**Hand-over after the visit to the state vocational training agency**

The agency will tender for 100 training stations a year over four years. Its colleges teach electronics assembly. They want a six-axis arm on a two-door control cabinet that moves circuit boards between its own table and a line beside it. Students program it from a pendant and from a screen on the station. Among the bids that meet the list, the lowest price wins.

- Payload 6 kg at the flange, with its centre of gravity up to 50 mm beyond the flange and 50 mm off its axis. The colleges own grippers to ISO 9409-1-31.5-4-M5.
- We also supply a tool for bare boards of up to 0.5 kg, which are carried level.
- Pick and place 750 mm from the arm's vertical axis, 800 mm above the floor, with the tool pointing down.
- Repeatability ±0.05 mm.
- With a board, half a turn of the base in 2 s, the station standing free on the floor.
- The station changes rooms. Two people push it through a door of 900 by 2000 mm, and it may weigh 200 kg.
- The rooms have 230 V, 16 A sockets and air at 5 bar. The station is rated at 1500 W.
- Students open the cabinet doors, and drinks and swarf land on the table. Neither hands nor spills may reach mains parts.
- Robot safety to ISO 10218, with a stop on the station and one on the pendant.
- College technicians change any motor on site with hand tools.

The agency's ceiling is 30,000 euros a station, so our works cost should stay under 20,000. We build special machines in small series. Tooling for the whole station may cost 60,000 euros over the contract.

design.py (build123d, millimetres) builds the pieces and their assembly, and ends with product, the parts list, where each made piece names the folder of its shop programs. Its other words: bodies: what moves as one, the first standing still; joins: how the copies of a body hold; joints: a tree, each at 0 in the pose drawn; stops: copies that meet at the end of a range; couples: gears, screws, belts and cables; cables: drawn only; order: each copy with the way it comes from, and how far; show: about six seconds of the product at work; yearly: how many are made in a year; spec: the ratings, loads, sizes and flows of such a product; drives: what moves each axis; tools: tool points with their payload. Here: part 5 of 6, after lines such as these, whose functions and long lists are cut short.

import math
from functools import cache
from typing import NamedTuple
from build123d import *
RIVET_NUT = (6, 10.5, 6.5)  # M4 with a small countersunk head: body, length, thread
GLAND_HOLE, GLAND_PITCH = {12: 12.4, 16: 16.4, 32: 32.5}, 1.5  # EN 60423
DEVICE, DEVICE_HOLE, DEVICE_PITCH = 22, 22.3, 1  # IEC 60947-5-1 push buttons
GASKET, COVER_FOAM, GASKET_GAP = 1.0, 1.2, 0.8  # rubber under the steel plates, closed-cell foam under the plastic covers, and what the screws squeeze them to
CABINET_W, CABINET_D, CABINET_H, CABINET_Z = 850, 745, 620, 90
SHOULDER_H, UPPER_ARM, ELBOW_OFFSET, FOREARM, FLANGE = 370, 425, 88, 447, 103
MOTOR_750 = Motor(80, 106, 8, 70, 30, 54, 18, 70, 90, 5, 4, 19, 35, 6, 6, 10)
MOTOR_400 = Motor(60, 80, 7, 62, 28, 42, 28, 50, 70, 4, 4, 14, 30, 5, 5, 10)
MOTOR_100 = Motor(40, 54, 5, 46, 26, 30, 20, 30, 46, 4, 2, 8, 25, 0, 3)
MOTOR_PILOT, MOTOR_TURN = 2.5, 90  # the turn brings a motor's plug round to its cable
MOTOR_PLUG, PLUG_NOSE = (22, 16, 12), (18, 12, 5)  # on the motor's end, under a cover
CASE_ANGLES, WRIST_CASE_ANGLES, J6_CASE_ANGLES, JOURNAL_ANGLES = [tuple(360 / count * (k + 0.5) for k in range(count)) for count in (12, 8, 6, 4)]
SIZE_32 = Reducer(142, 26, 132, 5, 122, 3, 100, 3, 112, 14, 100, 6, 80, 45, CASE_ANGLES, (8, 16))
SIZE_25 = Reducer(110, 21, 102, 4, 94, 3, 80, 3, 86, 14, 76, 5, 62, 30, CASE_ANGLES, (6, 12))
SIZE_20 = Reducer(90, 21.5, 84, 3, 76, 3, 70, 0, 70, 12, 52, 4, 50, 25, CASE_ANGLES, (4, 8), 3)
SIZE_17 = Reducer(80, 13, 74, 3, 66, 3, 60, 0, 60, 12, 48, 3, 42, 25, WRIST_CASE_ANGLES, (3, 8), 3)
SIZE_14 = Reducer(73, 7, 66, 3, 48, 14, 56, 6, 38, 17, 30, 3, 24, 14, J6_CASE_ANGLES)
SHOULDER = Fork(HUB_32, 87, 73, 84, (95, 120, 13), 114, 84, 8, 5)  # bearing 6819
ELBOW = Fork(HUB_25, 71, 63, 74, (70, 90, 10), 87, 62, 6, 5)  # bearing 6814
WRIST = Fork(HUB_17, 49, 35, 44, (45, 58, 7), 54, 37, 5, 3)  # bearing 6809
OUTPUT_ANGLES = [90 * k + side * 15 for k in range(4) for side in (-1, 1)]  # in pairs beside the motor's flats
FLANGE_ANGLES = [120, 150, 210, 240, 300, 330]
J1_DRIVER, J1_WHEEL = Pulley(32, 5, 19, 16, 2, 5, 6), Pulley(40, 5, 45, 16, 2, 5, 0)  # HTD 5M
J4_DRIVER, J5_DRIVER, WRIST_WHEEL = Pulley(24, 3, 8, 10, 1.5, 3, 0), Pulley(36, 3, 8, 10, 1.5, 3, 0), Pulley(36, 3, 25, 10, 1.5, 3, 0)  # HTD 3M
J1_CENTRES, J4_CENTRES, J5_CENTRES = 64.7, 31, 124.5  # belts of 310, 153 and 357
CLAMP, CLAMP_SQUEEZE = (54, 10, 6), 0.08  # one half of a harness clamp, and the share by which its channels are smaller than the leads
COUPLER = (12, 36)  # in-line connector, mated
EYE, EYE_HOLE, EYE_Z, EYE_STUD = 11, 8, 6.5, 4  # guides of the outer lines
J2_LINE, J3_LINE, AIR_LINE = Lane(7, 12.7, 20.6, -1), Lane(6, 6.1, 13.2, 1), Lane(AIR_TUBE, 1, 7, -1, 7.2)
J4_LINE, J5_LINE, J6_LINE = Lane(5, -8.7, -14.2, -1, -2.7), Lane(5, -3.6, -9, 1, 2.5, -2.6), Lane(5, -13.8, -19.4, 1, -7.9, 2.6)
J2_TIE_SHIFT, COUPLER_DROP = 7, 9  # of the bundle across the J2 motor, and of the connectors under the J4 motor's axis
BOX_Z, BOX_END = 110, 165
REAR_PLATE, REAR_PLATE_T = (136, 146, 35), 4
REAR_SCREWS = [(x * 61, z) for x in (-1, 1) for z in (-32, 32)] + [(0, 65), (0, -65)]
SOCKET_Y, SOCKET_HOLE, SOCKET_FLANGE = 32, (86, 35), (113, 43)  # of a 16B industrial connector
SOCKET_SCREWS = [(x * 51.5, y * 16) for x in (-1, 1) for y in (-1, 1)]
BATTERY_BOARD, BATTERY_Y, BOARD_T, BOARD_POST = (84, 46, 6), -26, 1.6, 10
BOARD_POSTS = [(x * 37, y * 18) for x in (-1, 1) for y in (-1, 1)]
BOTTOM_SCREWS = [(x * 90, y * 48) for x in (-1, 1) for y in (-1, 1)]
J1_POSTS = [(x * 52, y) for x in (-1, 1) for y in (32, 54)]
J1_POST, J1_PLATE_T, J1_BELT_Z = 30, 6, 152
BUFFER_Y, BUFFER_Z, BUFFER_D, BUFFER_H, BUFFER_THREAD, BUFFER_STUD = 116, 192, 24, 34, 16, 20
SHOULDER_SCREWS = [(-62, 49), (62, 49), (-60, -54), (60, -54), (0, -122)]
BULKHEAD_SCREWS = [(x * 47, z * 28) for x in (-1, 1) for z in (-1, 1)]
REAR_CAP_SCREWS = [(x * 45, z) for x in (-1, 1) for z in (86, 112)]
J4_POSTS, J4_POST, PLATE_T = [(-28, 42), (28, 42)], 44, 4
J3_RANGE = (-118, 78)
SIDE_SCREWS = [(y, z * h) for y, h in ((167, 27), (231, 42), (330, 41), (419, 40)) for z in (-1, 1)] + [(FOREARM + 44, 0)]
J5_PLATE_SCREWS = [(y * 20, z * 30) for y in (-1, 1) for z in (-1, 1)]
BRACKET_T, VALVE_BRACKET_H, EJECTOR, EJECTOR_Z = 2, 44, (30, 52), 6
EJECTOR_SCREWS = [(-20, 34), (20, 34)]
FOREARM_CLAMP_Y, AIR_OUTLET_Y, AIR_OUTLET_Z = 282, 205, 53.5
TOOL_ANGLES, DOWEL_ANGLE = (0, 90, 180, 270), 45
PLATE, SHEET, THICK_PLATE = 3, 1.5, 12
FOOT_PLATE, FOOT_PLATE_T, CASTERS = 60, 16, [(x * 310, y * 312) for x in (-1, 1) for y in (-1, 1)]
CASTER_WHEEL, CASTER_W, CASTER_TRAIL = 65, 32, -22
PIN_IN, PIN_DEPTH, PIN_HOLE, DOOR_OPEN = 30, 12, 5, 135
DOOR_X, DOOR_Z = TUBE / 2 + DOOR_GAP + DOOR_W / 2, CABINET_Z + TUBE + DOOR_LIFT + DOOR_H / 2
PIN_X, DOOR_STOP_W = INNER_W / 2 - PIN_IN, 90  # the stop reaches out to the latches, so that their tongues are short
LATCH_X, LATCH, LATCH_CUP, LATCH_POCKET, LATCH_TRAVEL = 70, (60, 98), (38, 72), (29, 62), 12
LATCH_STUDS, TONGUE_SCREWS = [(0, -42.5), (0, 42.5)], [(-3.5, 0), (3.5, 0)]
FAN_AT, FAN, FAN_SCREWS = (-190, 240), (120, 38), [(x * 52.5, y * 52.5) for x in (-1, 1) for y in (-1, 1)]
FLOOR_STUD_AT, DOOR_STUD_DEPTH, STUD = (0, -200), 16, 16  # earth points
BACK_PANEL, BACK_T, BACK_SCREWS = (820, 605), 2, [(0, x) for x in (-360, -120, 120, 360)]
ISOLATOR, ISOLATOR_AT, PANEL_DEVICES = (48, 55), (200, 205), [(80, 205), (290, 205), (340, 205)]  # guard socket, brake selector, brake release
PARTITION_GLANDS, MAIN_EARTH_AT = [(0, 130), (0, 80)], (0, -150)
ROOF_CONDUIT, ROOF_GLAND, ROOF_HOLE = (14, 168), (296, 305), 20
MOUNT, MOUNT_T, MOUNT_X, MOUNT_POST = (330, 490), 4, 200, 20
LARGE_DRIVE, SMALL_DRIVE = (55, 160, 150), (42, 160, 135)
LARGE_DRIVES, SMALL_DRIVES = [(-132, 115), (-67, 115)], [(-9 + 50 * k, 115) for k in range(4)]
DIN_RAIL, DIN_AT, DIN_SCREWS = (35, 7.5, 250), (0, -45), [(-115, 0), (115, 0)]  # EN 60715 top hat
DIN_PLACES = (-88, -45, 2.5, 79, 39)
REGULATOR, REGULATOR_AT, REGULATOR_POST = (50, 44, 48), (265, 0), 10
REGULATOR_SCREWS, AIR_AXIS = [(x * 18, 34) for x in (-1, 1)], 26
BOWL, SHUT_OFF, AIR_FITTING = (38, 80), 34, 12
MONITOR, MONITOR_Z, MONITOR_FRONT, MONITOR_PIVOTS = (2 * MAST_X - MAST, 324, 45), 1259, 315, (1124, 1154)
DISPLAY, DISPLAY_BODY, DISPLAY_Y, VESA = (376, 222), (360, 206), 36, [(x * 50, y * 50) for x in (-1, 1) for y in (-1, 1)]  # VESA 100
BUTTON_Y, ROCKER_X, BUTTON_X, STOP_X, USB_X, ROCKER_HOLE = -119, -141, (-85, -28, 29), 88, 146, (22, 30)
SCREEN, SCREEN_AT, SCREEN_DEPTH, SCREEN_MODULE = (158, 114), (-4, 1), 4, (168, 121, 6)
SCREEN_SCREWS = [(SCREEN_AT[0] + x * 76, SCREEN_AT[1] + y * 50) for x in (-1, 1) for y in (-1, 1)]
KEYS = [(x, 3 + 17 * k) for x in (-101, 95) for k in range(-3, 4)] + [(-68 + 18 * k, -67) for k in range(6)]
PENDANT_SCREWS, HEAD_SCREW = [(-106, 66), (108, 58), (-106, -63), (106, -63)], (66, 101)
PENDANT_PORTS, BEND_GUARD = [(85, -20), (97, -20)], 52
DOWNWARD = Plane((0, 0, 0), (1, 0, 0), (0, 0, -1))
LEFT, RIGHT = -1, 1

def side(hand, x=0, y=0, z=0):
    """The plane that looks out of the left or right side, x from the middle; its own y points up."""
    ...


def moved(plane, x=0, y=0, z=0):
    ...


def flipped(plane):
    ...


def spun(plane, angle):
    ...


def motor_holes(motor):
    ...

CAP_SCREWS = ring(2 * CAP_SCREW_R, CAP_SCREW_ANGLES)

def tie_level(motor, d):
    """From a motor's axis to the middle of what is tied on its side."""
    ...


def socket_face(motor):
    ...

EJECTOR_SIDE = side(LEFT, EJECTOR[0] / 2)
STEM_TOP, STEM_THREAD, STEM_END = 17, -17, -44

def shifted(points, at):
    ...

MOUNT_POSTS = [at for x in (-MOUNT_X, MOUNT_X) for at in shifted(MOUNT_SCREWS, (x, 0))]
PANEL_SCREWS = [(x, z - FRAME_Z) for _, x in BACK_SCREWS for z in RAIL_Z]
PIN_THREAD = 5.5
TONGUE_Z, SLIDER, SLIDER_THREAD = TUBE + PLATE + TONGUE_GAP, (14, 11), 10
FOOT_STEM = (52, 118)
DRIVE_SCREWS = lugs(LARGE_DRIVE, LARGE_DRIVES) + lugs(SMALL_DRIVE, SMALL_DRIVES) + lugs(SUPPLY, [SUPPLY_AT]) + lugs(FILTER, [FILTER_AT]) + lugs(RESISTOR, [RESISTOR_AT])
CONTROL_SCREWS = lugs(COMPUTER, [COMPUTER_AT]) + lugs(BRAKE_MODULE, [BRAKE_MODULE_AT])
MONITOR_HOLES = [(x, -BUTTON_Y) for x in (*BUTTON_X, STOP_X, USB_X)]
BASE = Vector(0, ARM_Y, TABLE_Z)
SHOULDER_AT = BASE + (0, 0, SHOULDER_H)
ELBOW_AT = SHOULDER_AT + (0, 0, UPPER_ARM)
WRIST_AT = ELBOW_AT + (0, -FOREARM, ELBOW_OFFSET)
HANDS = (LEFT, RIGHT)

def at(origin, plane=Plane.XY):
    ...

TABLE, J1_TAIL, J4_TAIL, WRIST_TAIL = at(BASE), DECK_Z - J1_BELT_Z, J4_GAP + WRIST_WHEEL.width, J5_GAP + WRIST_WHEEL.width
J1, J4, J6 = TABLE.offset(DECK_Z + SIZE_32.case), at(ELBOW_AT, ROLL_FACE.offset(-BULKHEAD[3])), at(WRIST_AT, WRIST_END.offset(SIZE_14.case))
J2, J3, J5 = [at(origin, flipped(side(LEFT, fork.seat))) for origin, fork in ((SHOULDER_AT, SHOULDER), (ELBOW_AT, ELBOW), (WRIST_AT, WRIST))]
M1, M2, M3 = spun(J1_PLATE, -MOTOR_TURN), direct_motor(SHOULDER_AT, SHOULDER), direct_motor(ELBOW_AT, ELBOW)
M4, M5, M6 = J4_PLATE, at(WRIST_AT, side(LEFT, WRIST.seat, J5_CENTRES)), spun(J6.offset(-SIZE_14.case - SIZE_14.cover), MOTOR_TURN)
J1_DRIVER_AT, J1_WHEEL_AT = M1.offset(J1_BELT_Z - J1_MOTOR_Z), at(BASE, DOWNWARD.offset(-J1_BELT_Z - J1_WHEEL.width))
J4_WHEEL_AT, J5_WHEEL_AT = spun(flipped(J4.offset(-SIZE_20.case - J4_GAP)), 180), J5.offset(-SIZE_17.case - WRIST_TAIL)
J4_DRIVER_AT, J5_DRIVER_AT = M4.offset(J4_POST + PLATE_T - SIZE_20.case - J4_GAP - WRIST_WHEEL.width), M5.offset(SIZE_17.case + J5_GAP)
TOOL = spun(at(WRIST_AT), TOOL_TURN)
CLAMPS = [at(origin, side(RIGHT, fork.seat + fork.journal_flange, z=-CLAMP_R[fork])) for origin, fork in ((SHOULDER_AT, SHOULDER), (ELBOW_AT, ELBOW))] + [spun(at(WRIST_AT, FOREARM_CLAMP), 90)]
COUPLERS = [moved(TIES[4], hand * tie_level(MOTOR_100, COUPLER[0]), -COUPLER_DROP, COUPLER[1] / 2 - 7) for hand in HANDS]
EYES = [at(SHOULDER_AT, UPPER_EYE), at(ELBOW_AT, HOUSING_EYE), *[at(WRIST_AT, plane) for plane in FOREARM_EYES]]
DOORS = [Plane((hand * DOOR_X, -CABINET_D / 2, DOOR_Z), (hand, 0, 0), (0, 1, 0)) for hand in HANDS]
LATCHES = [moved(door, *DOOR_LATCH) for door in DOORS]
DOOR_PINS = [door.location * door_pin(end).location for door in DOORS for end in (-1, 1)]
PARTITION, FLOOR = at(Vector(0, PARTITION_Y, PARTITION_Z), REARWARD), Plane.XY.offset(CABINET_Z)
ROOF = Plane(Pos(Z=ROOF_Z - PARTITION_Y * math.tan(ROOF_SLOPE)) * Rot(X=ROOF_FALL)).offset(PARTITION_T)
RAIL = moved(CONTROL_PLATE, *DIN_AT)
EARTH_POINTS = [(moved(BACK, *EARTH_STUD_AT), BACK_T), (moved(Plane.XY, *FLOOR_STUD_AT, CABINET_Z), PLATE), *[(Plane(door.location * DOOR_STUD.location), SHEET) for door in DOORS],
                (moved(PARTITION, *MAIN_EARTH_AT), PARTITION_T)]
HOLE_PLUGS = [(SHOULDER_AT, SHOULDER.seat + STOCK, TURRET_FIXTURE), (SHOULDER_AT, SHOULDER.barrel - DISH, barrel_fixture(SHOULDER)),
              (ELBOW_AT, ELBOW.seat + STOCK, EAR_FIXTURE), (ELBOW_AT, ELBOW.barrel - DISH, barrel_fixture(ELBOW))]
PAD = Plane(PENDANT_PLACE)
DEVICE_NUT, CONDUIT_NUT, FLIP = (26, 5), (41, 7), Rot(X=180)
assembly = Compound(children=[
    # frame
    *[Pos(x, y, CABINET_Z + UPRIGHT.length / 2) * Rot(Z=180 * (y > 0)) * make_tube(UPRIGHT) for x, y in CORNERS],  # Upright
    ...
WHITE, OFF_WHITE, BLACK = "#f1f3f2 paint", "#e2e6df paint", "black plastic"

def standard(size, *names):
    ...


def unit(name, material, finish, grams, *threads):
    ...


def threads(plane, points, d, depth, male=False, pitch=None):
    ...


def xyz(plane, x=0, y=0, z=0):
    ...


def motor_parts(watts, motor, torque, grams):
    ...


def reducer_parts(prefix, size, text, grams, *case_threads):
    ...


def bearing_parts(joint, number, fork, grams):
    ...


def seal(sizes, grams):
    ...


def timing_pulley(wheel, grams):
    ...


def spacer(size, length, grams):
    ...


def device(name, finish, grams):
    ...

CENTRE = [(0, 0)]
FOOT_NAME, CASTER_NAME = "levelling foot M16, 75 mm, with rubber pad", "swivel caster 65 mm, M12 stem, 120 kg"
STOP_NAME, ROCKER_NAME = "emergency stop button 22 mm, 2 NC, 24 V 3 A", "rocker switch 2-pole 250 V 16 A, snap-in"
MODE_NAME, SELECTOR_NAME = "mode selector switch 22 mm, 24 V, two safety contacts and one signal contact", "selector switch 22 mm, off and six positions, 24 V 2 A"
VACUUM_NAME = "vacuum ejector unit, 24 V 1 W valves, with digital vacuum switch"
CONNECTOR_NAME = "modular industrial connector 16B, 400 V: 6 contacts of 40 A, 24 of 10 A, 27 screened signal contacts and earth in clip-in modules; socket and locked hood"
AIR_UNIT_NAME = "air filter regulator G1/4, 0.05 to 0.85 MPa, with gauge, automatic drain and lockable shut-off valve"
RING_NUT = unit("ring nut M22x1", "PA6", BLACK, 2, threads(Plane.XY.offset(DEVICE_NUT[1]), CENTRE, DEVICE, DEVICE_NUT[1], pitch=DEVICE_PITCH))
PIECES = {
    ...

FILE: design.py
    **standard("CLINCH M5", "Monitor nut"),
    **standard("CLINCH M6", "Door nut"),
    **standard(f"STANDOFF M6x{MOUNT_POST}", "Plate standoff"),
    **standard(f"STANDOFF M4x{REGULATOR_POST}", "Regulator standoff"),
    **standard(f"STANDOFF M3x{BOARD_POST}", "Board standoff"),
    **standard(f"STUD M6x{STUD}", "Earth stud"),
    **standard("ISO2338 6x20", "Base dowel"),
    **standard("ISO2338 8x16", "J1 dowel", "J2 dowel"),
    **standard("ISO2338 6x12", "J3 dowel"),
    **standard("ISO2338 5x12", "Tool dowel"),
    **standard("ISO2338 4x8", "J4 dowel"),
    **standard("ISO2338 3x8", "Wrist dowel"),
    **standard("GLAND M16", "Gland"),
    **standard("GLAND M12", "Partition gland"),
    **motor_parts(750, MOTOR_750, 2.39, 2900), **motor_parts(400, MOTOR_400, 1.27, 1500), **motor_parts(100, MOTOR_100, 0.32, 600),
    **reducer_parts("J1", SIZE_32, "size 32, 80:1, hollow shaft", (2250, 1230, 770)),
    **reducer_parts("J2", SIZE_32, "size 32, 100:1, high torque, keyed hub", (2250, 1230, 770)),
    **reducer_parts("J3", SIZE_25, "size 25, 80:1, high torque, keyed hub", (1140, 630, 390)),
    **reducer_parts("J4", SIZE_20, "size 20, 50:1, full length, hollow shaft", (640, 330, 180)),
    **reducer_parts("Wrist", SIZE_17, "size 17, 80:1, short type, hollow shaft", (330, 170, 90)),
    **reducer_parts("J6", SIZE_14, "size 14, 50:1, with motor flange", (415, 105, 40), threads(spun(Plane.XY.offset(7 - SIZE_14.case - SIZE_14.cover), MOTOR_TURN), motor_holes(MOTOR_100), 4, 7)),
    **bearing_parts("J2", 6819, SHOULDER, 300), **bearing_parts("J3", 6814, ELBOW, 140), **bearing_parts("J5", 6809, WRIST, 40),
    "J1 seal": seal("176x190x7", 40), "J2 seal": seal("112x122x5", 14), "J3 seal": seal("86x94x5", 9),
    "J4 seal": seal("70x76x3", 4), "Wrist seal": seal("60x66x3", 3), "J6 seal": seal("40x48x4", 3),
    "J1 wear sleeve": unit("shaft wear sleeve 175x176x10, hard stainless", "stainless steel", "stainless steel", 22),
    "Earth washer": unit("toothed lock washer DIN 6798 M6", "steel", "zinc steel", 0.4),
    "Rivet nut": unit("blind rivet nut M4, small countersunk head", "steel", "zinc steel", 1.2, threads(Plane.XY.offset(RIVET_NUT[2] - RIVET_NUT[1]), CENTRE, 4, RIVET_NUT[2])),
    "Diamond pin": unit("diamond locating pin 6x20 with collar, hardened", "steel", "steel", 4),
    "Hole plug": unit("sealing plug for a 5 mm hole", "rubber NBR", "#eceeea plastic", 0.2),
    "Pendant port cap": unit("sealing plug for a 5 mm hole", "rubber NBR", "#eceeea plastic", 0.2),
    "Roof plug": unit("sealing plug for a 20 mm hole", "rubber NBR", "black rubber", 3),
    "Air grommet": unit("sealing grommet for 4 mm tube, 6.5 mm hole", "rubber NBR", "#eceeea plastic", 0.3),
    "Edge guard": unit("self-gripping rubber edging strip for 3 mm sheet, 0.76 m", "rubber NBR", "black rubber", 20),
    "Cable eye": unit("cable guide eye 8 mm with M3 stud", "stainless steel", "stainless steel", 2, threads(Plane.XY, CENTRE, 3, EYE_STUD, True)),
    **{name: unit(f"cable tie 5x{length}, heat-stabilised, over a rubber wrap", "PA6", BLACK, grams)
       for name, length, grams in (("Large harness tie", 370, 3), ("J2 harness tie", 370, 3), ("Small harness tie", 250, 2), ("J6 lead tie", 200, 1))},
    **{f"{joint} lead clip": unit(f"rubber-lined P-clip for {line.d} mm cable, M4", "steel", "zinc steel", 3) for joint, line in (("J2", J2_LINE), ("J3", J3_LINE))},
    "In-line connector": unit("keyed in-line connector 250 V 4 A, 12 contacts and screen, 12 across; plug and socket", "PA6", BLACK, 9),
    "Pendant gland": unit("cable gland M12x1.5 with bend guard", "PA6", BLACK, 7, threads(Plane.XY, CENTRE, 12, 8, True, GLAND_PITCH)),
    "Conduit fitting": unit("conduit fitting M32x1.5 for 28 mm conduit", "PA6", "grey plastic", 20, threads(Plane.XY, CENTRE, 32, 12, True, GLAND_PITCH)),
    "Conduit nut": unit("gland lock nut M32x1.5", "PA6", "grey plastic", 5, threads(Plane.XY.offset(CONDUIT_NUT[1]), CENTRE, 32, CONDUIT_NUT[1], pitch=GLAND_PITCH)),
    "Saddle cap": unit("sealing end cap 120x5", "rubber NBR", "#eceeea plastic", 35),
    "Crotch cap": unit("sealing end cap 64x5", "rubber NBR", "#eceeea plastic", 11),
    **{f"{joint} reducer cap": unit("sealing end cap 16x4", "rubber NBR", "black rubber", 1) for joint in ("J2", "J3")},
    "J1 motor pulley": timing_pulley(J1_DRIVER, 75), "J1 reducer pulley": timing_pulley(J1_WHEEL, 65),
    "Wrist motor pulley": timing_pulley(J4_DRIVER, 9), "J5 motor pulley": timing_pulley(J5_DRIVER, 23), "Wrist reducer pulley": timing_pulley(WRIST_WHEEL, 11),
    "J1 belt": unit("timing belt HTD 310-5M-15", "rubber CR", "black rubber", 18),
    "J4 belt": unit("timing belt HTD 153-3M-9", "rubber CR", "black rubber", 4),
    "J5 belt": unit("timing belt HTD 357-3M-9", "rubber CR", "black rubber", 8),
    "J1 spacer": spacer(6, J1_POST, 19), "J4 spacer": spacer(4, J4_POST, 13),
    "Motor plug": unit("keyed hybrid motor plug 250 V: 4 power contacts of 20 A, 2 brake and 6 screened encoder contacts", "PA6", BLACK, 10),
    "Buffer": unit("stop buffer 24x34, polyurethane on a steel core, M16 stud class 12.9", "steel", "white plastic", 110, threads(Plane.XY, CENTRE, BUFFER_THREAD, BUFFER_STUD, True)),
    "Base socket": unit(CONNECTOR_NAME, "aluminium", "grey paint", 250), "Base plug": unit(CONNECTOR_NAME, "aluminium", "grey paint", 330),
    "Vacuum unit": unit(VACUUM_NAME, "PBT-GF30", BLACK, 190, threads(moved(EJECTOR_SIDE, y=-EJECTOR_Z), EJECTOR_SCREWS, 4, 9)), "Vacuum display": unit(VACUUM_NAME, "PC", "#b01820 plastic", 2),
    "Cup stem": unit("sprung suction cup stem M6, 6 mm stroke", "brass", "chrome", 11, threads(Plane.XY.offset(STEM_TOP), CENTRE, 6, STEM_TOP - STEM_THREAD, True), threads(Plane.XY.offset(STEM_TOP), CENTRE, 3, 5)),
    "Suction cup": unit("bellows suction cup 12 mm", "silicone", "#eceeea plastic", 1),
    "Elbow fitting": unit("push-in elbow M3 for 4 mm tube", "PBT-GF30", BLACK, 3, threads(Plane.XY, CENTRE, 3, 3, True)),
    "Levelling foot": unit(FOOT_NAME, "steel", "chrome", 380, threads(Plane.XY.offset(FOOT_STEM[1]), CENTRE, 16, FOOT_STEM[1] - FOOT_STEM[0], True)), "Foot pad": unit(FOOT_NAME, "rubber NBR", "#c8602c plastic", 55),
    "Caster fork": unit(CASTER_NAME, "steel", "blackened steel", 330, threads(Plane.XY.offset(CABINET_Z + 22), CENTRE, 12, 22, True)), "Caster wheel": unit(CASTER_NAME, "PA6", BLACK, 115),
    "Hinge pin": unit("hinge pin screw M6 class 8.8 with 4.8x8 pin", "steel", "zinc steel", 5, threads(Plane.XY, CENTRE, 6, PIN_THREAD, True)),
    **{f"{hand} latch": unit(f"flush slide latch 60x98, {hand.lower()} hand", "zinc", "#a9a696 paint", 190, threads(Plane.XY.offset(8), LATCH_STUDS, 4, 8, True)) for hand in ("Left", "Right")},
    **{f"{hand} slider": unit(f"flush slide latch 60x98, {hand.lower()} hand", "zinc", "chrome", 32, threads(Plane.XY.offset(TONGUE_Z), TONGUE_SCREWS, 3, SLIDER_THREAD)) for hand in ("Left", "Right")},
    "Fan": unit("axial fan 120x38, 24 V 6 W, with guard and filter mat", "PBT-GF30", BLACK, 280),
    "Servo drive 750 W": unit("servo drive 750 W, 230 V, 5.5 A rated 17 A peak, with braking chopper, DC bus terminals, brake output and safe torque off", "aluminium", "dark grey plastic", 1500),
    "Servo drive 400 W": unit("servo drive 400 W, 230 V, 2.8 A rated 9 A peak, with DC bus terminals, brake output and safe torque off", "aluminium", "dark grey plastic", 1000),
    "Braking resistor": unit("braking resistor 50 ohm 200 W in an aluminium case, with thermal switch", "aluminium", "aluminium", 280),
    "Brake diode module": unit("diode module 24 V, 6 separate diodes of 3 A, with screw terminals", "PA6", "grey plastic", 90),
    "Power supply": unit("power supply 230 V to 24 V 10 A", "aluminium", "aluminium", 900),
    "Mains filter": unit("mains filter 250 V 16 A", "steel", "zinc steel", 450),
    "Computer": unit("industrial computer and motion controller 24 V 45 W, 8 GB, EtherCAT, RS232, 16 inputs and outputs", "aluminium", "black paint", 2200),
    "Air regulator": unit(AIR_UNIT_NAME, "aluminium", "grey plastic", 260), "Shut-off valve": unit(AIR_UNIT_NAME, "aluminium", "#d8302c plastic", 110),
    "DIN rail": unit("top-hat rail 35x7.5x250", "steel", "zinc steel", 90),
    "Isolator": unit("main switch 2-pole 230 V 25 A with shrouded terminals, for a 22 mm hole", "PA6", "grey plastic", 120, threads(Plane.XY, CENTRE, DEVICE, BACK_T + 7, True, DEVICE_PITCH)),
    "Isolator handle": unit("padlockable handle for a main switch", "PA6", "#d8302c plastic", 50, threads(Plane.XY.offset(8), CENTRE, DEVICE, 8, pitch=DEVICE_PITCH)),
    "Breaker": unit("circuit breaker 2-pole 230 V 16 A", "PA6", "light grey plastic", 230),
    "Circuit protector": unit("electronic circuit protector 24 V, 8 channels set to 1 to 4 A", "PA6", "light grey plastic", 130),
    "Contactor": unit("safety contactor 25 A with two mirror contacts, coil 24 V", "PA6", "grey plastic", 480),
    "Safety relay": unit("configurable safety relay 24 V, 6 two-channel inputs, instant and delayed outputs", "PA6", "yellow plastic", 300),
    "Terminal block": unit("terminal block 10-way 24 A with earth terminals", "PA6", "grey plastic", 110),
    "Display": unit("touch monitor 15.6 in, 24 V 15 W, VESA 100", "steel", "#1c2224 plastic", 2600, threads(Plane.XY.offset(MONITOR[2] - SHEET), VESA, 4, 9)),
    "Power switch": unit(ROCKER_NAME, "PA6", BLACK, 14), "Rocker": unit(ROCKER_NAME, "PC", "red plastic", 2),
    "Push button": device("push button 22 mm, 1 NO, 24 V", "chrome", 25), "USB socket": device("USB panel socket 22 mm", "white plastic", 15),
    "Stop switch": device(STOP_NAME, "#f0c020 plastic", 25), "Stop button": unit(STOP_NAME, "PA6", "#d8302c plastic", 10),
    "Stop legend": unit("emergency stop backing disc 48 mm", "PC", "#f0c020 plastic", 1),
    "Mode switch": device(MODE_NAME, "chrome", 25), "Mode knob": unit(MODE_NAME, "PA6", BLACK, 4),
    "Enabling switch": device("three-position enabling switch 22 mm, 24 V", "yellow plastic", 20),
    "Guard socket": device("panel socket 22 mm, 8 poles 24 V, for guard switch and outside stop", BLACK, 25),
    "Brake selector": device(SELECTOR_NAME, "chrome", 30), "Brake knob": unit(SELECTOR_NAME, "PA6", BLACK, 4),
    "Brake release": device("push button 22 mm with guard collar, 1 NO, 24 V 3 A", "yellow plastic", 25),
    "Monitor device nut": RING_NUT, "Pendant device nut": RING_NUT, "Panel device nut": RING_NUT,
    "Pendant gland nut": unit("gland lock nut M12x1.5", "PA6", BLACK, 1, threads(Plane.XY.offset(4), CENTRE, 12, 4, pitch=GLAND_PITCH)),
    "Key": unit("tactile switch 6x6 with 14x10.5 cap", "PA6", "white plastic", 1),
    "Pendant screen": unit("touch display module 7.7 in with processor, 24 V 6 W", "glass", "#aeb4d8 plastic", 260, threads(Plane.XY.offset(5.2), shifted(SCREEN_SCREWS, [-v for v in SCREEN_AT]), 3, 5.2)),
}
for name in ("Shoulder cover screw", "Elbow cap screw", "Forearm cover screw", "Rear cap screw", "Base bolt", "J6 case screw", "Earth screw", "Monitor screw"):
    PIECES[name]["finish"] = "stainless steel"
PIECES["J6 reducer case"]["finish"] = WHITE

# ---------------------------------------------------------------- order of assembly; each step also says which body its copies move with
EAST, WEST, NORTH, SOUTH, ABOVE, BELOW = (1, 0, 0), (-1, 0, 0), (0, 1, 0), (0, -1, 0), (0, 0, 1), (0, 0, -1)
BODIES, JOINS = {"cabinet": []}, []


def copies(name, *numbers):
    """Name-1, or the numbers given; a list or range stands for its length or its numbers."""
    picked = [n for item in numbers or (1,) for n in ([item] if isinstance(item, int) else item if isinstance(item, range) else range(1, len(item) + 1))]
    return [f"{name}-{n}" for n in picked]


def on(body, *names):
    names = [copy for name in names for copy in ([name] if isinstance(name, str) else name)]
    BODIES.setdefault(body, []).extend(names)
    return names


def joined(names, how, *others):
    names = [names] if isinstance(names, str) else names
    JOINS.extend([name, other, how] for name in names for other in others)
    return names


def put(names, way=None, travel=0, *further):
    """further: more (way, travel) pairs, from the place outward."""
    step = {"put": [names] if isinstance(names, str) else names}
    moves = [(way, travel), *zip(further[::2], further[1::2])]
    if further:
        return {**step, "path": [[round(v * length, 2) for v in w] for w, length in moves]}
    return {**step, "from": [round(v, 5) for v in way], "travel": travel} if way else step


def group(name, *steps):
    return {"group": name, "steps": list(steps)}


def tied(body, tie, part):
    return {"put": joined(on(body, tie), "tie", part), "in_place": "tied"}


def motor(joint, watts, n, link):
    return put(on(link, [f"{part} {watts} W-{n}" for part in ("Stator", "Brake", "Encoder")]) + on(f"J{joint} rotor", f"Rotor {watts} W-{n}"))


def plug(joint, watts, n, link, plane, travel):
    return put(joined(on(link, f"Motor plug-{joint}"), "press", f"Encoder {watts} W-{n}"), -plane.z_dir, travel)


def reducer(prefix, fixed, output, cam):
    return on(fixed, f"{prefix} reducer case-1") + on(output, f"{prefix} reducer output-1") + on(cam, f"{prefix} wave generator-1")


def dowelled(prefix, fixed, output, cam, plane):
    """A reducer, with the dowel that clocks the link on its output. The dowel is greased and slipped in, so that no press loads the output bearing."""
    return [put(reducer(prefix, fixed, output, cam)), put(on(output, f"{prefix} dowel-1"), plane.z_dir, 20)]


def output_ring(joint, body, way, travel):
    return [put(on(body, copies(f"{joint} output {name}", OUTPUT_ANGLES)), way, travel) for name in ("washer", "screw")]


def hub_screw(joint, fixed):
    """Draws the wave generator against the motor's shaft, through the hole in the reducer's cover."""
    return [put(on(f"{joint} rotor", f"{joint} end screw-1"), WEST, 100), put(joined(on(fixed, f"{joint} reducer cap-1"), "press", f"{joint} reducer case-1"), WEST, 60)]


def harness_clamp(n, body):
    """The leads are laid in the inner half, and the screw draws the outer half against them."""
    return [put(on(body, copy), EAST, 80) for copy in (*copies("Harness clamp", 2 * n - 1, 2 * n), f"Harness clamp screw-{n}")]


def lead_clip(n, body):
    return [put(on(body, copy), EAST, 80) for copy in (f"J{n + 1} lead clip-1", f"Lead clip screw-{n}")]


def cable_eye(n, body):
    return put(on(body, f"Cable eye-{n}"), EYES[n - 1].z_dir, 30)


def pulley(body, name, n, plane, way):
    return [put(on(body, f"{name}-{n}"), way, 60), put(on(body, f"{name} screw-{n}"), plane.x_dir, 90)]


def support(joint, fork_body, barrel_body):
    """The bearing is pressed on its journal and the liner into it, and they slide into the barrel together."""
    rings = on(barrel_body, f"{joint} outer ring-1") + joined(on(fork_body, f"{joint} inner ring-1"), "press", f"{joint} journal-1")
    liner = joined(on(fork_body, f"{joint} liner-1"), "press", f"{joint} journal-1")
    return [group(f"{joint} support", put(on(fork_body, f"{joint} journal-1")), put(rings, WEST, 30), put(liner, EAST, 50)), put(f"@{joint} support", EAST, 100),
            put(on(fork_body, copies(f"{joint} journal screw", JOURNAL_ANGLES)), EAST, 100)]


def covers(body, gasket, cover_names, screw, points):
    count = len(points)
    return [step for k, way in enumerate((WEST, EAST)) for step in (put(on(body, f"{gasket}-{k + 1}"), way, 120), put(on(body, cover_names[k]), way, 120),
                                                                    put(on(body, copies(screw, range(k * count + 1, (k + 1) * count + 1))), way, 120))]


def plugs(k, body, casting):
    first, count = 1 + 2 * sum(len(points) for *_, points in HOLE_PLUGS[:k]), len(HOLE_PLUGS[k][2])
    return [put(joined(on(body, copies("Hole plug", range(first + n * count, first + (n + 1) * count))), "press", casting), way, 60) for n, way in enumerate((WEST, EAST))]


def earth_point(n, body, sheet, travel=40, *further):
    way = EARTH_POINTS[n - 1][0].z_dir
    return [put(joined(on(body, f"Earth stud-{n}"), "press", sheet), -way, 30), *[put(on(body, f"Earth {name}-{n}"), way, travel, *further) for name in ("washer", "nut")]]


# The screws of the ABS shoulder and forearm covers are bought with a dry nylon patch (DIN 267-28), since liquid threadlocker cracks ABS.
# Every other screw and set screw of the arm, the hinge pins and the tongue screws get threadlocker, which also seals the holes that are tapped through;
# the bulkhead's rim gets liquid sealant, and the reducers' faces go together dry. Neither is listed as a join
# The harness is laid in from the base outward with bare contacts, as the links go on; each journal is slipped over it first. Each tie is pulled tight on leads that are
# already there: J1's from under the base, J2's through the open ear before its journal goes in, J4's in the rear window, J6's before that motor goes into the wrist.
# Each plug is filled outside the arm and pushed on its motor's end; then the clips, clamps and covers follow. Cables aren't in the order
FOUR, TWO = range(1, 5), range(1, 3)
ARM = group(
    "arm",
    put("Base-1"), put(joined("J1 wear sleeve-1", "press", "Base-1"), ABOVE, 30),
    put(copies("J1 spacer", J1_POSTS), BELOW, 220),
    group("J1 motor", motor(1, 750, 1, "cabinet"), put("J1 motor plate-1", ABOVE, 60), put(copies("J1 motor screw", FOUR), BELOW, 150),
          *pulley("J1 rotor", "J1 motor pulley", 1, J1_DRIVER_AT, ABOVE), put("J1 belt-1", ABOVE, 30)),
    put("@J1 motor", SOUTH, 38, BELOW, 200),
    put(copies("J1 plate washer", J1_POSTS), BELOW, 180), put(copies("J1 plate screw", J1_POSTS), BELOW, 180),
    group("J1 reducer", *dowelled("J1", "cabinet", "turret", "J1 input", J1), *pulley("J1 input", "J1 reducer pulley", 1, J1_WHEEL_AT, BELOW)),
    put("@J1 reducer", ABOVE, 100), put(copies("J1 case screw", CASE_ANGLES), ABOVE, 70), put("Buffer-1", ABOVE, 60),
    put(on("turret", "J1 sleeve-1"), ABOVE, 100),
    group("turret", put(on("turret", "Turret-1")), put(joined(on("turret", "J1 seal-1"), "press", "Turret-1"), BELOW, 30),
          put(joined(on("turret", "J2 seal-1"), "press", "Turret-1"), WEST, 60), *plugs(0, "turret", "Turret-1")),
    put("@turret", ABOVE, 60), *output_ring("J1", "turret", ABOVE, 280),
    tied("cabinet", "Large harness tie-1", "Stator 750 W-1"), put(joined(on("turret", "Saddle cap-1"), "press", "Turret-1"), ABOVE, 210),
    group("upper arm", put(on("upper arm", "Upper arm-1")), put(joined(on("upper arm", "J3 seal-1"), "press", "Upper arm-1"), WEST, 60),
          *plugs(1, "upper arm", "Upper arm-1"), *plugs(2, "upper arm", "Upper arm-1"), cable_eye(1, "upper arm")),
    put("@upper arm", ABOVE, 200),
    group("J2 reducer", *dowelled("J2", "turret", "upper arm", "J2 rotor", J2)), put("@J2 reducer", WEST, 90), put(on("turret", copies("J2 case screw", CASE_ANGLES)), WEST, 80),
    *output_ring("J2", "upper arm", EAST, 220),
    group("J2 motor", motor(2, 750, 2, "upper arm")), put("@J2 motor", EAST, 220),
    put(on("upper arm", copies("J2 motor screw", FOUR)), EAST, 200), *hub_screw("J2", "turret"),
    tied("upper arm", "J2 harness tie-1", "Brake 750 W-2"), *support("J2", "turret", "upper arm"),
    group("elbow", put(on("elbow", "Elbow housing-1")), *plugs(3, "elbow", "Elbow housing-1"), cable_eye(2, "elbow")), put("@elbow", ABOVE, 170),
    put(on("upper arm", "J3 stop pin-1"), WEST, 60),
    group("J3 reducer", *dowelled("J3", "upper arm", "elbow", "J3 rotor", J3)), put("@J3 reducer", WEST, 90), put(on("upper arm", copies("J3 case screw", CASE_ANGLES)), WEST, 80),
    *output_ring("J3", "elbow", EAST, 200),
    group("J3 motor", motor(3, 400, 1, "elbow")), put("@J3 motor", EAST, 220), put(on("elbow", copies("J3 motor screw", FOUR)), EAST, 200), *hub_screw("J3", "upper arm"),
    *support("J3", "upper arm", "elbow"),
    group("J4 drive", put(on("elbow", "Bulkhead-1")), put(joined(on("elbow", "J4 seal-1"), "press", "Bulkhead-1"), NORTH, 30),
          group("J4 reducer", *dowelled("J4", "elbow", "forearm", "J4 input", J4)), put("@J4 reducer", NORTH, 40),
          put(on("elbow", copies("J4 case screw", CASE_ANGLES)), NORTH, 50),
          *pulley("J4 input", "Wrist reducer pulley", 1, J4_WHEEL_AT, NORTH), put(on("elbow", "J4 belt-1"), NORTH, 30), put(on("elbow", copies("J4 spacer", J4_POSTS)), NORTH, 60)),
    put("@J4 drive", SOUTH, 170), put(on("elbow", copies("Bulkhead screw", BULKHEAD_SCREWS)), SOUTH, 50), put(on("forearm", "J4 sleeve-1"), SOUTH, 70),
    group("J4 motor", motor(4, 100, 1, "elbow"), put(on("elbow", "J4 motor plate-1"), SOUTH, 40), put(on("elbow", copies("J4 motor screw", TWO)), NORTH, 110),
          *pulley("J4 rotor", "Wrist motor pulley", 1, J4_DRIVER_AT, SOUTH)),
    put("@J4 motor", NORTH, 200), put(on("elbow", copies("J4 plate washer", J4_POSTS)), NORTH, 180), put(on("elbow", copies("J4 plate screw", J4_POSTS)), NORTH, 180),
    group("forearm", put(on("forearm", "Forearm-1")), put(joined(on("forearm", "Wrist seal-1"), "press", "Forearm-1"), WEST, 60),
          put(joined(on("forearm", "Air grommet-2"), "press", "Forearm-1"), ABOVE, 20), cable_eye(3, "forearm"), cable_eye(4, "forearm")),
    put("@forearm", SOUTH, 40), put(on("forearm", copies("J4 output screw", OUTPUT_ANGLES)), SOUTH, 380),
    put(joined(on("forearm", "Crotch cap-1"), "press", "Forearm-1"), SOUTH, 160),
    put(on("wrist", "Wrist body-1"), SOUTH, 120),
    group("J5 reducer", *dowelled("Wrist", "forearm", "wrist", "J5 input", J5)), put("@J5 reducer", WEST, 80), put(on("forearm", copies("J5 case screw", WRIST_CASE_ANGLES)), WEST, 80),
    put(on("wrist", copies("J5 output screw", OUTPUT_ANGLES)), EAST, 160), *pulley("J5 input", "Wrist reducer pulley", 2, J5_WHEEL_AT, WEST),
    group("J5 motor", motor(5, 100, 2, "forearm"), put(on("forearm", "J5 motor plate-1"), WEST, 40), put(on("forearm", copies("J5 motor screw", TWO)), EAST, 110),
          *pulley("J5 rotor", "J5 motor pulley", 1, J5_DRIVER_AT, WEST)),
    put("@J5 motor", WEST, 140), put(on("forearm", copies("J5 plate washer", J5_PLATE_SCREWS)), WEST, 80), put(on("forearm", copies("J5 plate screw", J5_PLATE_SCREWS)), WEST, 80),
    {"put": on("forearm", "J5 belt-1"), "in_place": "wound"},
    *support("J5", "forearm", "wrist"),
    plug(1, 750, 1, "cabinet", M1, 40), plug(2, 750, 2, "upper arm", M2, 80), plug(3, 400, 1, "elbow", M3, 80), plug(4, 100, 1, "elbow", M4, 140), plug(5, 100, 2, "forearm", M5, 100),
    group("J6 drive", motor(6, 100, 3, "wrist"), put(reducer("J6", "wrist", "flange", "J6 rotor"), BELOW, 40), put(on("wrist", copies("J6 motor screw", TWO)), ABOVE, 110),
          put(on("J6 rotor", "J6 end screw-1"), BELOW, 30), put(on("flange", "Tool flange-1"), BELOW, 20), put(on("flange", copies("Flange screw", FLANGE_ANGLES)), BELOW, 30),
          plug(6, 100, 3, "wrist", M6, 20), tied("wrist", "J6 lead tie-1", "Brake 100 W-3")),
    put("@J6 drive", BELOW, 130),
    group("wrist cap", put(on("wrist", "Wrist cap-1")), put(joined(on("wrist", "J6 seal-1"), "press", "Wrist cap-1"), ABOVE, 30)),
    put("@wrist cap", BELOW, 50), put(on("wrist", copies("J6 case screw", J6_CASE_ANGLES)), BELOW, 60),
    put(joined(on("elbow", copies("In-line connector", TWO)), "tie", "Small harness tie-1"), NORTH, 140), tied("elbow", "Small harness tie-1", "Brake 100 W-1"),
    *lead_clip(1, "upper arm"), *lead_clip(2, "elbow"), *harness_clamp(1, "turret"), *harness_clamp(2, "upper arm"), *harness_clamp(3, "forearm"),

    *covers("turret", "Shoulder gasket", copies("Shoulder cover", TWO), "Shoulder cover screw", SHOULDER_SCREWS),
    *covers("upper arm", "Elbow gasket", ["Left elbow cap-1", "Right elbow cap-1"], "Elbow cap screw", CAP_SCREWS),
    *covers("forearm", "Forearm gasket", copies("Forearm cover", TWO), "Forearm cover screw", SIDE_SCREWS),
    put(on("elbow", "Rear cap gasket-1"), NORTH, 200), put(on("elbow", "Rear cap-1"), NORTH, 200), put(on("elbow", copies("Rear cap screw", REAR_CAP_SCREWS)), NORTH, 200),
    put(on("elbow", "Earth screw-1"), WEST, 100),
    group("rear plate", put("Rear plate-1"), put(joined(copies("Board standoff", BOARD_POSTS), "press", "Rear plate-1"), NORTH, 20), put("Battery board-1", SOUTH, 30),
          put(copies("Board screw", BOARD_POSTS), SOUTH, 30), put(["Base socket-1", "Base plug-1"], NORTH, 30), put(copies("Socket screw", SOCKET_SCREWS), NORTH, 110),
          put(joined("Air grommet-1", "press", "Rear plate-1"), NORTH, 110)),
    put("Rear gasket-1", NORTH, 30), put("@rear plate", NORTH, 60), put(copies("Rear plate screw", REAR_SCREWS), NORTH, 120),
    put("Bottom gasket-1", BELOW, 20), put("Bottom plate-1", BELOW, 20), put(copies("Bottom plate screw", BOTTOM_SCREWS), BELOW, 30))

TOOL_STEPS = [
    group("adapter", put(on("flange", "Tool adapter-1")), put(joined(on("flange", "Tool dowel-1"), "press", "Tool adapter-1"), ABOVE, 20),
          put(on("flange", copies("Tool post", TWO)), BELOW, 20), put(on("flange", copies("Tool post screw", TWO)), ABOVE, 30)),
    put("@adapter", BELOW, 30), put(on("flange", copies("Adapter screw", TOOL_ANGLES)), BELOW, 60),
    group("cups", put(on("flange", copies("Cup stem", TWO))), put(on("flange", copies("Stem nut", 1, 2)), ABOVE, 30), put(on("flange", "Cup plate-1"), ABOVE, 30),
          put(on("flange", copies("Stem nut", 3, 4)), ABOVE, 40), put(on("flange", copies("Elbow fitting", TWO)), ABOVE, 30),
          *[put(joined(on("flange", f"Suction cup-{n}"), "press", f"Cup stem-{n}"), BELOW, 20) for n in TWO]),
    put("@cups", BELOW, 40), put(on("flange", copies("Cup plate screw", TWO)), -TOOL.y_dir, 60),
    put(on("forearm", "Valve bracket-1"), ABOVE, 30), put(on("forearm", copies("Valve bracket screw", TWO)), ABOVE, 70),
    put(on("forearm", "Vacuum unit-1", "Vacuum display-1"), ABOVE, 60), put(on("forearm", copies("Vacuum unit screw", TWO)), WEST, 80)]

# MAG welds join the frame; the top, the floor, the side panels and the plates are stitched to it from inside
FRAME = group(
    "frame",
    put("Top-1"), put(joined(copies("Upright", FOUR), "weld", "Top-1"), BELOW, 30),
    put(joined("Door rail-2", "weld", "Upright-1", "Upright-3", "Top-1"), SOUTH, 50), put(joined("Back rail-2", "weld", "Upright-2", "Upright-4", "Top-1"), NORTH, 50),
    put(joined("Side rail-2", "weld", "Upright-1", "Upright-2", "Top-1"), WEST, 50), put(joined("Side rail-4", "weld", "Upright-3", "Upright-4", "Top-1"), EAST, 50),
    put(joined(copies("Arm beam", TWO), "weld", "Side rail-2", "Side rail-4", "Top-1"), BELOW, 640), put(joined(copies("Arm rail", TWO), "weld", *copies("Arm beam", TWO), "Top-1"), BELOW, 640),
    put(joined("Support plate-1", "weld", "Top-1", *copies("Arm beam", TWO), *copies("Arm rail", TWO)), BELOW, 640),
    put(joined(copies("Cross rail", TWO), "weld", "Arm beam-2", "Back rail-2", "Top-1"), BELOW, 640), put(joined(copies("Mast pad", TWO), "weld", "Top-1", "Back rail-2"), BELOW, 640),
    put(joined("Roof-1", "weld", "Upright-2", "Upright-4", "Back rail-2", "Partition-1"), BELOW, 600),
    group("partition", put("Partition-1"), put(joined(copies("Plate standoff", MOUNT_POSTS), "press", "Partition-1"), SOUTH, 30),
          put(joined(copies("Regulator standoff", REGULATOR_SCREWS), "press", "Partition-1"), NORTH, 30), *earth_point(5, "cabinet", "Partition-1")),
    put("@partition", BELOW, 600),
    put(joined("Door rail-1", "weld", "Upright-1", "Upright-3"), SOUTH, 50), put(joined("Back rail-1", "weld", "Upright-2", "Upright-4"), NORTH, 50),
    put(joined("Side rail-1", "weld", "Upright-1", "Upright-2"), WEST, 50), put(joined("Side rail-3", "weld", "Upright-3", "Upright-4"), EAST, 50),
    put(joined("Centre post-1", "weld", *copies("Door rail", TWO)), SOUTH, 50), put(joined("Door stop-1", "weld", "Centre post-1"), NORTH, 30, EAST, 100, SOUTH, 100),
    put(joined("Side panel-1", "weld", "Upright-1", "Upright-2", "Side rail-1", "Side rail-2", "Partition-1", "Roof-1"), WEST, 50),
    put(joined("Side panel-2", "weld", "Upright-3", "Upright-4", "Side rail-3", "Side rail-4", "Partition-1", "Roof-1"), EAST, 50),
    put(joined("Floor-1", "weld", "Door rail-1", "Back rail-1", "Side rail-1", "Side rail-3", "Partition-1"), BELOW, 30),
    put([copy for n in FOUR for copy in joined(f"Foot plate-{n}", "weld", f"Upright-{n}")], BELOW, 30),
    *[put(joined(copies("Rivet nut", range(n, len(PANEL_SCREWS) + 1, 2)), "crimp", f"Back rail-{n}"), NORTH, 20) for n in TWO],
    *earth_point(2, "cabinet", "Floor-1", 650))


def door(hand, n):
    body, bolt, pair = f"{hand.lower()} door", f"{hand.lower()} bolt", (2 * n - 1, 2 * n)
    ways = (ABOVE, BELOW) if hand == "Left" else (BELOW, ABOVE)
    return [group(body, put(on(body, f"Door-{n}")), *[put(joined(on(body, nut), "press", f"Door-{n}"), way, 10, NORTH, 40) for nut, way in zip(copies("Door nut", *pair), ways)],
                  put(on(body, f"{hand} latch-1") + on(bolt, f"{hand} slider-1"), SOUTH, 60), put(on(body, copies("Latch nut", *pair)), NORTH, 50), *earth_point(2 + n, body, f"Door-{n}", 40, NORTH, 40)),
            put(f"Door washer-{n}", SOUTH, 40), put(f"@{body}", SOUTH, 80),
            *[put(on(body, pin), way, 70, NORTH, 40, -DOORS[n - 1].x_dir, PIN_X, NORTH, 190, ABOVE, 600) for pin, way in zip(copies("Hinge pin", *pair), ways)],
            put(on(bolt, f"Latch tongue-{n}"), NORTH, 200, ABOVE, 400), put(on(bolt, copies("Tongue screw", *pair)), NORTH, 200, ABOVE, 400)]


CONTROL_STEPS = [
    put(["Drive plate-1", "Control plate-1"], NORTH, 240), put(copies("Plate screw", MOUNT_POSTS), NORTH, 240),
    put(copies("Servo drive 750 W", LARGE_DRIVES) + copies("Servo drive 400 W", SMALL_DRIVES) + ["Power supply-1", "Mains filter-1", "Braking resistor-1"], NORTH, 240),
    put(["Computer-1", "Brake diode module-1", "DIN rail-1"], NORTH, 240),
    put(copies("Unit screw", DRIVE_SCREWS + CONTROL_SCREWS) + copies("Rail screw", DIN_SCREWS), NORTH, 240),
    put(joined(["Breaker-1", "Contactor-1", "Safety relay-1", "Circuit protector-1", "Terminal block-1"], "snap", "DIN rail-1"), NORTH, 240),
    group("back panel", put("Back panel-1"), *earth_point(1, "cabinet", "Back panel-1"),
          put("Isolator-1", SOUTH, 30), put("Isolator handle-1", NORTH, 30), put(["Guard socket-1", "Brake release-1"], NORTH, 40), put(["Brake selector-1", "Brake knob-1"], NORTH, 40),
          put(copies("Panel device nut", PANEL_DEVICES), SOUTH, 70)),
    put("Back gasket-1", NORTH, 20), put("@back panel", NORTH, 80), put(copies("Back panel screw", PANEL_SCREWS), NORTH, 50)]

MONITOR_STEPS = [
    put(copies("Mast", TWO), ABOVE, 20), *[put(copies(name, TWO), BELOW, 100, NORTH, 80) for name in ("Mast washer", "Mast screw")],
    put(joined(copies("Roof plug", TWO), "press", "Roof-1"), -ROOF.z_dir, 30, NORTH, 80),
    put(copies("Mast bracket", TWO), ABOVE, 20), put(copies("Mast bracket screw", TWO), ABOVE, 110),
    group("monitor", put("Monitor housing-1"), put(joined(copies("Monitor nut", 1, 2), "press", "Monitor housing-1"), EAST, 10, NORTH, 50),
          put(joined(copies("Monitor nut", 3, 4), "press", "Monitor housing-1"), WEST, 10, NORTH, 50),
          put(joined("Power switch-1", "snap", "Monitor housing-1") + ["Rocker-1"], SOUTH, 40), put(copies("Push button", BUTTON_X) + ["USB socket-1", "Stop legend-1"], SOUTH, 40),
          put(["Stop switch-1", "Stop button-1"], SOUTH, 40), put(copies("Monitor device nut", MONITOR_HOLES), NORTH, 60), put("Display-1", SOUTH, 70),
          group("monitor back", put("Monitor back-1"), put("Gland-3", NORTH, 20), put("Gland nut-3", SOUTH, 30)), put("@monitor back", NORTH, 30),
          put(copies("Display screw", VESA), NORTH, 40), put(copies("Monitor back screw", 1, 3), ABOVE, 20), put(copies("Monitor back screw", 2, 4), BELOW, 20)),
    put("@monitor", NORTH, 90), put(copies("Monitor screw", 1, 2), WEST, 240), put(copies("Monitor screw", 3, 4), EAST, 240)]

PENDANT_STEPS = [
    group("pendant", put("Pendant front-1"), put(["Stop switch-2", "Stop button-2"], PAD.z_dir, 50), put(["Mode switch-1", "Mode knob-1"], PAD.z_dir, 60),
          put(copies("Pendant device nut", 1, 2), -PAD.z_dir, 30),
          group("key board", put("Key board-1"), put(joined(copies("Key", KEYS), "solder", "Key board-1"), PAD.z_dir, 20), put("Pendant screen-1", PAD.z_dir, 20),
                put(copies("Screen screw", SCREEN_SCREWS), -PAD.z_dir, 20)),
          put("@key board", -PAD.z_dir, 30),
          group("pendant back", put("Pendant back-1"), put("Enabling switch-1", -PAD.z_dir, 80), put("Pendant device nut-3", PAD.z_dir, 30), put("Pendant gland-1", PAD.x_dir, 20),
                put("Pendant gland nut-1", -PAD.x_dir, 6, PAD.z_dir, 30), put(joined(copies("Pendant port cap", PENDANT_PORTS), "press", "Pendant back-1"), -PAD.y_dir, 20)),
          put("@pendant back", -PAD.z_dir, 30), put(copies("Pendant screw", PENDANT_SCREWS + [HEAD_SCREW]), -PAD.z_dir, 90)),
    put("@pendant", ABOVE, 30)]
joined("Pendant back-1", "rests", "Top-1")

ORDER = [
    FRAME, put("@frame"),
    *[step for n in FOUR for step in (group(f"foot {n}", put([f"Levelling foot-{n}", f"Foot pad-{n}"]), put(f"Foot nut-{n}", ABOVE, 70)), put(f"@foot {n}", BELOW, 60),
                                      put([f"Caster fork-{n}"] + on(f"wheel {n}", f"Caster wheel-{n}"), BELOW, 60))],
    *[put(copies(name, *pair), ABOVE, 60, way, 100) for name in ("Caster washer", "Caster nut") for pair, way in (((1, 3), SOUTH), ((2, 4), NORTH))],
    put("Fan-1", ABOVE, 60, NORTH, 280), put(copies("Fan screw", FAN_SCREWS), BELOW, 60, NORTH, 280), put(copies("Fan nut", FAN_SCREWS), ABOVE, 60, NORTH, 280),
    put(["Conduit fitting-1", "Gland-4"], ROOF.z_dir, 14, ABOVE, 90), put(["Conduit nut-1", "Gland nut-4"], -ROOF.z_dir, 30, NORTH, 260),
    put(copies("Gland", TWO), BELOW, 30), put("Gland nut-1", ABOVE, 60, NORTH, 200), put("Gland nut-2", ABOVE, 60, WEST, 100, SOUTH, 480),
    put(joined("Air grommet-3", "press", "Floor-1"), ABOVE, 60, SOUTH, 520),
    put(joined("Edge guard-1", "press", "Top-1"), ABOVE, 30),
    put(copies("Partition gland", PARTITION_GLANDS), SOUTH, 60, EAST, 200, SOUTH, 480), put(copies("Partition gland nut", PARTITION_GLANDS), NORTH, 260),
    put(["Air regulator-1", "Shut-off valve-1"], SOUTH, 540), put(copies("Regulator screw", REGULATOR_SCREWS), SOUTH, 540),
    *door("Left", 1), *door("Right", 2),
    *MONITOR_STEPS, *CONTROL_STEPS,
    put(joined(["Base dowel-1", "Diamond pin-1"], "press", "Support plate-1"), ABOVE, 30),
    ARM, put("@arm", ABOVE, 30),
    *[put(copies(name, *pair), ABOVE, 150, way, 400) for name in ("Base washer", "Base bolt") for pair, way in (((1, 2), WEST), ((3, 4), EAST))],
    *TOOL_STEPS, *PENDANT_STEPS]


# ---------------------------------------------------------------- joints and drives
def hinge(name, fixed, moving, plane, **words):
    return {"name": name, "type": "hinge", "on": fixed, "moves": moving, "at": xyz(plane), "axis": [round(v) for v in plane.z_dir], **words}


LINKS = ["cabinet", "turret", "upper arm", "elbow", "forearm", "wrist", "flange"]
# The ranges of J2 and J3 end 2 degrees or more before the castings meet. Within them the arm can reach its own monitor, table and cables: the controller's zones keep it off
# J3's stop pin meets a lug just past each end of the range, before the rear cap or a forearm cover can reach the upper arm.
RANGES = [(-170, 170), (-125, 104), J3_RANGE, (-200, 200), (-215, 35), (-360, 360)]
# J2's speed is what its greased reducer takes, 4800 rpm. J4's figures are what its motor and belt give, and J5's peak what its short reducer takes.
# J4's crossed roller alone carries the forearm: with 6 kg it sees 40 N m at rest and 123 at J3's peak, of the 187 that a size 20 unit allows.
RATINGS = [(118, 300, 355), (178, 433, 285), (80, 178, 355), (16, 34, 480), (15, 29, 450), (5.4, 18, 705)]  # rated and peak N m, degrees a second
MOTORS = ["750 W-1", "750 W-2", "400 W-1", "100 W-1", "100 W-2", "100 W-3"]
AXES = [TABLE, at(SHOULDER_AT, side(RIGHT)), at(ELBOW_AT, side(RIGHT)), J4, at(WRIST_AT, side(RIGHT)), at(WRIST_AT, DOWNWARD)]
JOINTS = [hinge(f"J{k + 1}", LINKS[k], LINKS[k + 1], AXES[k], range=list(RANGES[k])) for k in range(6)]
JOINTS += [hinge(f"J{k + 1} rotor", link, f"J{k + 1} rotor", plane) for k, (link, plane) in
           enumerate(zip(("cabinet", "upper arm", "elbow", "elbow", "forearm", "wrist"), (M1, flipped(M2), flipped(M3), M4, flipped(M5), M6)))]
JOINTS += [hinge(f"{joint} input", link, f"{joint} input", plane) for joint, link, plane in (("J1", "cabinet", J1), ("J4", "elbow", J4), ("J5", "forearm", J5))]
JOINTS += [hinge(f"wheel {n + 1}", "cabinet", f"wheel {n + 1}", side(RIGHT, x, y + CASTER_TRAIL, CASTER_WHEEL / 2)) for n, (x, y) in enumerate(CASTERS)]
STOPS_AT = []
for n, hand, name, latch in zip(TWO, HANDS, ("left", "right"), LATCHES):
    STOPS_AT += [{"joint": f"{name} door", "at": 0, "between": [f"Door-{n}", "Door stop-1"]}, {"joint": f"{name} door", "at": DOOR_OPEN, "between": [f"Door-{n}", f"Upright-{2 * n - 1}"]}]
    JOINTS += [hinge(f"{name} door", "cabinet", f"{name} door", Plane((hand * PIN_X, PIN_DEPTH - CABINET_D / 2, DOOR_Z), (1, 0, 0), (0, 0, hand)),
                     range=[0, DOOR_OPEN], after={f"{name} bolt": LATCH_TRAVEL}, holds_by=[f"Latch tongue-{n}", "Door stop-1"]),
               {"name": f"{name} bolt", "type": "slide", "on": f"{name} door", "moves": f"{name} bolt", "at": xyz(latch), "axis": [hand, 0, 0], "range": [0, LATCH_TRAVEL]}]


def geared(joint, follower, prefix, ratio):
    return {"follows": f"{joint} {follower}", "drive": joint, "ratio": ratio, "between": [f"{prefix} wave generator-1", f"{prefix} reducer output-1"], "unit": True}


def belted(joint, *pulleys):
    return {"follows": f"{joint} rotor", "drive": f"{joint} input", "between": list(pulleys), "belt": f"{joint} belt-1"}


# The J2 and J3 motors ride on the output, so they make one turn more than the reducer's ratio.
COUPLES = [geared("J1", "input", "J1", -80), belted("J1", "J1 motor pulley-1", "J1 reducer pulley-1"), geared("J2", "rotor", "J2", -101), geared("J3", "rotor", "J3", -81),
           geared("J4", "input", "J4", -50), belted("J4", "Wrist motor pulley-1", "Wrist reducer pulley-1"),
           geared("J5", "input", "Wrist", -80), belted("J5", "J5 motor pulley-1", "Wrist reducer pulley-2"), geared("J6", "rotor", "J6", -50)]


# ---------------------------------------------------------------- cables, as corners that are rounded to three diameters and more
def cable(d, finish, *legs, radius=None):
    """legs: (body, corner, corner, ...)."""
    nodes = [(body, Vector(point)) for body, *points in legs for point in points]
    ways = [(b - a).normalized() for (_, a), (_, b) in zip(nodes, nodes[1:])]
    spans = [(b - a).length for (_, a), (_, b) in zip(nodes, nodes[1:])]
    want = [0] + [(radius or 3.2 * d) * math.tan(math.radians(a.get_angle(b)) / 2) for a, b in zip(ways, ways[1:])] + [0]
    through_points = [(*nodes[0], ways[0])]
    for k in range(1, len(nodes) - 1):
        body, point = nodes[k]
        back = want[k] * min(1, *(0.98 * spans[n] / (want[n] + want[n + 1] or 1) for n in (k - 1, k)))
        through_points += [(body, point - ways[k - 1] * back, ways[k - 1]), (body, point + ways[k] * back, ways[k])] if back > 0.5 else [(body, point, ways[k])]
    through_points.append((*nodes[-1], ways[-1]))
    return hose(d, finish, *through_points)


def hose(d, finish, *stations):
    """A free loop through stations of (body, point, direction)."""
    return {"d": d, "finish": finish, "through": [[body, [round(v, 1) for v in point], [round(v, 3) for v in Vector(way).normalized()]] for body, point, way in stations]}


def leg(body, origin, *points):
    return (body, *[origin + point for point in points])


SHOULDER_CLAMP_X, ELBOW_CLAMP_X, FOREARM_CLAMP_X = [plane.origin.X + CLAMP[2] for plane in CLAMPS]
ON_J1_MOTOR, ON_J2_MOTOR, ON_SMALL_MOTOR = tie_level(MOTOR_750, J2_LINE.d), tie_level(MOTOR_750, J3_LINE.d), tie_level(MOTOR_100, J5_LINE.d)
BESIDE_J4_MOTOR, J4_MOTOR_Z = tie_level(MOTOR_100, COUPLER[0]), ELBOW_OFFSET + J4_CENTRES


def lead_end(body, plane, size, end, out):
    """The last corner of a motor's lead, and the end of the plug that it enters."""
    plug_face = Plane(plane.location * socket_face(size).location)
    return (body, *[plug_face.from_local_coords((end * (MOTOR_PLUG[0] / 2 + x), 0, MOTOR_PLUG[2] / 2)) for x in (out, 0)])


def from_socket(x):
    return leg("cabinet", BASE, (x, SOCKET_END, BOX_Z + SOCKET_Y), (x, 130, BOX_Z + SOCKET_Y))


def to_shoulder(line):
    """Round the J1 motor to the tie on its front, up the sleeve, and through the turret's right ear to the clamp below the shoulder axis."""
    a, tie, x, stagger = line.flat, J1_CENTRES - ON_J1_MOTOR, SHOULDER_CLAMP_X, 3 * line.row
    return [leg("cabinet", BASE, (58, 120, 80 + a), (58, tie, 50 + a), (a, tie, 50 + a), (a, tie, 102), (0.8 * a, stagger, 136)),
            leg("turret", SHOULDER_AT, (-stagger, 0.8 * a, -140), (-stagger, 0.8 * a, -110), (x - 2, a, -110), (x, line.clamp, -70), (x, line.clamp, -38))]


def to_elbow(line):
    """In a loop through the liner to the tie above the axis, which every turn of J2 brings nearer; then up the arm to the clamp below the elbow axis."""
    a, b, x = line.flat + J2_TIE_SHIFT, line.clamp, ELBOW_CLAMP_X
    return to_shoulder(line) + [leg("upper arm", SHOULDER_AT, (120, a, 24), (66, a, 26), (45, a, ON_J2_MOTOR), (-8, a, ON_J2_MOTOR), (-8, a - 11, 90), (30, b - 14, 160), (35, b - 4, 240),
                                    (84, b + 4, 322), (x, 1.25 * b, 359), (x, b, 374), (x, b, UPPER_ARM - 27))]


def to_roll(line):
    """The same loop across the elbow's axis, between liner and encoder."""
    z = math.sqrt(25 ** 2 - line.bore ** 2)
    return to_elbow(line) + [leg("elbow", ELBOW_AT, (106, line.bore, z), (42, line.bore, z), (42, line.bore - 6, 50))]


def beside_roll_motor(line, x, y, z):
    """Up the side of the J4 motor, to run rearward through its tie."""
    return to_roll(line) + [leg("elbow", ELBOW_AT, (x + 4, y + 6, 62), (x, y, z))]


def to_coupler(line, k):
    end = COUPLERS[k].from_local_coords((0, 0, COUPLER[1] / 2))
    return motor_cable(line, beside_roll_motor(line, *(end - ELBOW_AT - (0, 19, 0))), ("elbow", end))


def through_roll_sleeve(x, z):
    return [leg("elbow", ELBOW_AT, (x, -82, ELBOW_OFFSET + z)), leg("forearm", ELBOW_AT, (x, -165, ELBOW_OFFSET + z))]


def from_coupler(line, k, loop, *legs):
    """In a loop under the rear cap, back through the tie, through the sleeve, and out of the forearm's window to the clamp."""
    start, under_motor, z = COUPLERS[k].from_local_coords((0, 0, -COUPLER[1] / 2)), J4_MOTOR_Z - ON_SMALL_MOTOR, line.clamp
    return cable(line.d, HARNESS, ("elbow", start, (start.X, ELBOW_AT.Y + loop, start.Z)), leg("elbow", ELBOW_AT, (line.roll, loop, under_motor), (line.roll, -35, under_motor)),
                 *through_roll_sleeve(line.roll, 1.8),
                 leg("forearm", WRIST_AT, (0, FOREARM - 185, z / 2), (FOREARM_CLAMP_X, FOREARM - 255, z), (FOREARM_CLAMP_X, FOREARM - FOREARM_CLAMP_Y - 12, z)), *legs)


def motor_cable(line, route, *legs):
    return cable(line.d, HARNESS, from_socket(line.flat), *route, *legs)


def terminal(plate, place, size, row=1, x=0):
    """The upper or lower terminal strip of a unit."""
    return Vector(xyz(plate, place[0] + x, place[1] + row * size[1] / 4, size[2] + 8))


def rail_terminal(k, size, row, x=0):
    return Vector(xyz(RAIL, DIN_PLACES[k] + x, row * (size[1] / 2 - 3), DIN_RAIL[1] + 0.7 * size[2]))


def patch(d, finish, a, b, y=345):
    """A wire between two terminals, led behind the units."""
    return cable(d, finish, ("cabinet", a, (a.X, y, a.Z), (b.X, y, b.Z), b))


def chain(d, finish, row, z, y=345):
    """From each drive to the next."""
    return [patch(d, finish, drive_terminal(k, row, 5) + (0, 0, z), drive_terminal(k + 1, row, -5) + (0, 0, z), y) for k in range(5)]


def partition_gland(k, z):
    return Vector(xyz(PARTITION, *PARTITION_GLANDS[k], z))


def through_partition(k, end, y):
    start = partition_gland(k, -48)
    return ("cabinet", start, partition_gland(k, -22), partition_gland(k, 10), (start.X, y, start.Z), (end.X, y, end.Z), end)


def eye_way(k, steps=(-20, 20)):
    return [EYES[k].from_local_coords((0, y, EYE_Z)) for y in steps]


def pair(plane, *corners):
    """The two cores of a lead inside the monitor or the pendant."""
    return [cable(1.2, finish, ("cabinet", *[xyz(plane, x + shift, y + shift, z) for x, y, z in corners])) for finish, shift in (("red plastic", -0.5), (SIGNAL, 0.5))]


SOCKET_END, HARNESS, MAINS = BOX_END + GASKET_GAP + REAR_PLATE_T - 14, "#d06018 plastic", "black rubber"
SIGNAL, SAFETY, EARTH = "#2848a0 plastic", "#e0c020 plastic", "#78b030 plastic"
DRIVES_AT = [(place, LARGE_DRIVE) for place in LARGE_DRIVES] + [(place, SMALL_DRIVE) for place in SMALL_DRIVES]
AIR_OUT, AIR_IN = REGULATOR[0] / 2 + AIR_FITTING, REGULATOR[0] / 2 + SHUT_OFF + AIR_FITTING
CONDUIT_END = Vector(xyz(ROOF, *ROOF_CONDUIT, -12))
# The pendant's spare lead lies in four turns on the cabinet's floor
PENDANT_COIL = [(-220 + x, -60 + y, CABINET_Z + PLATE + 4 + 2 * k) for k, (x, y) in enumerate([(130, -130), (-130, -130), (-130, 130), (130, 130)] * 4)]
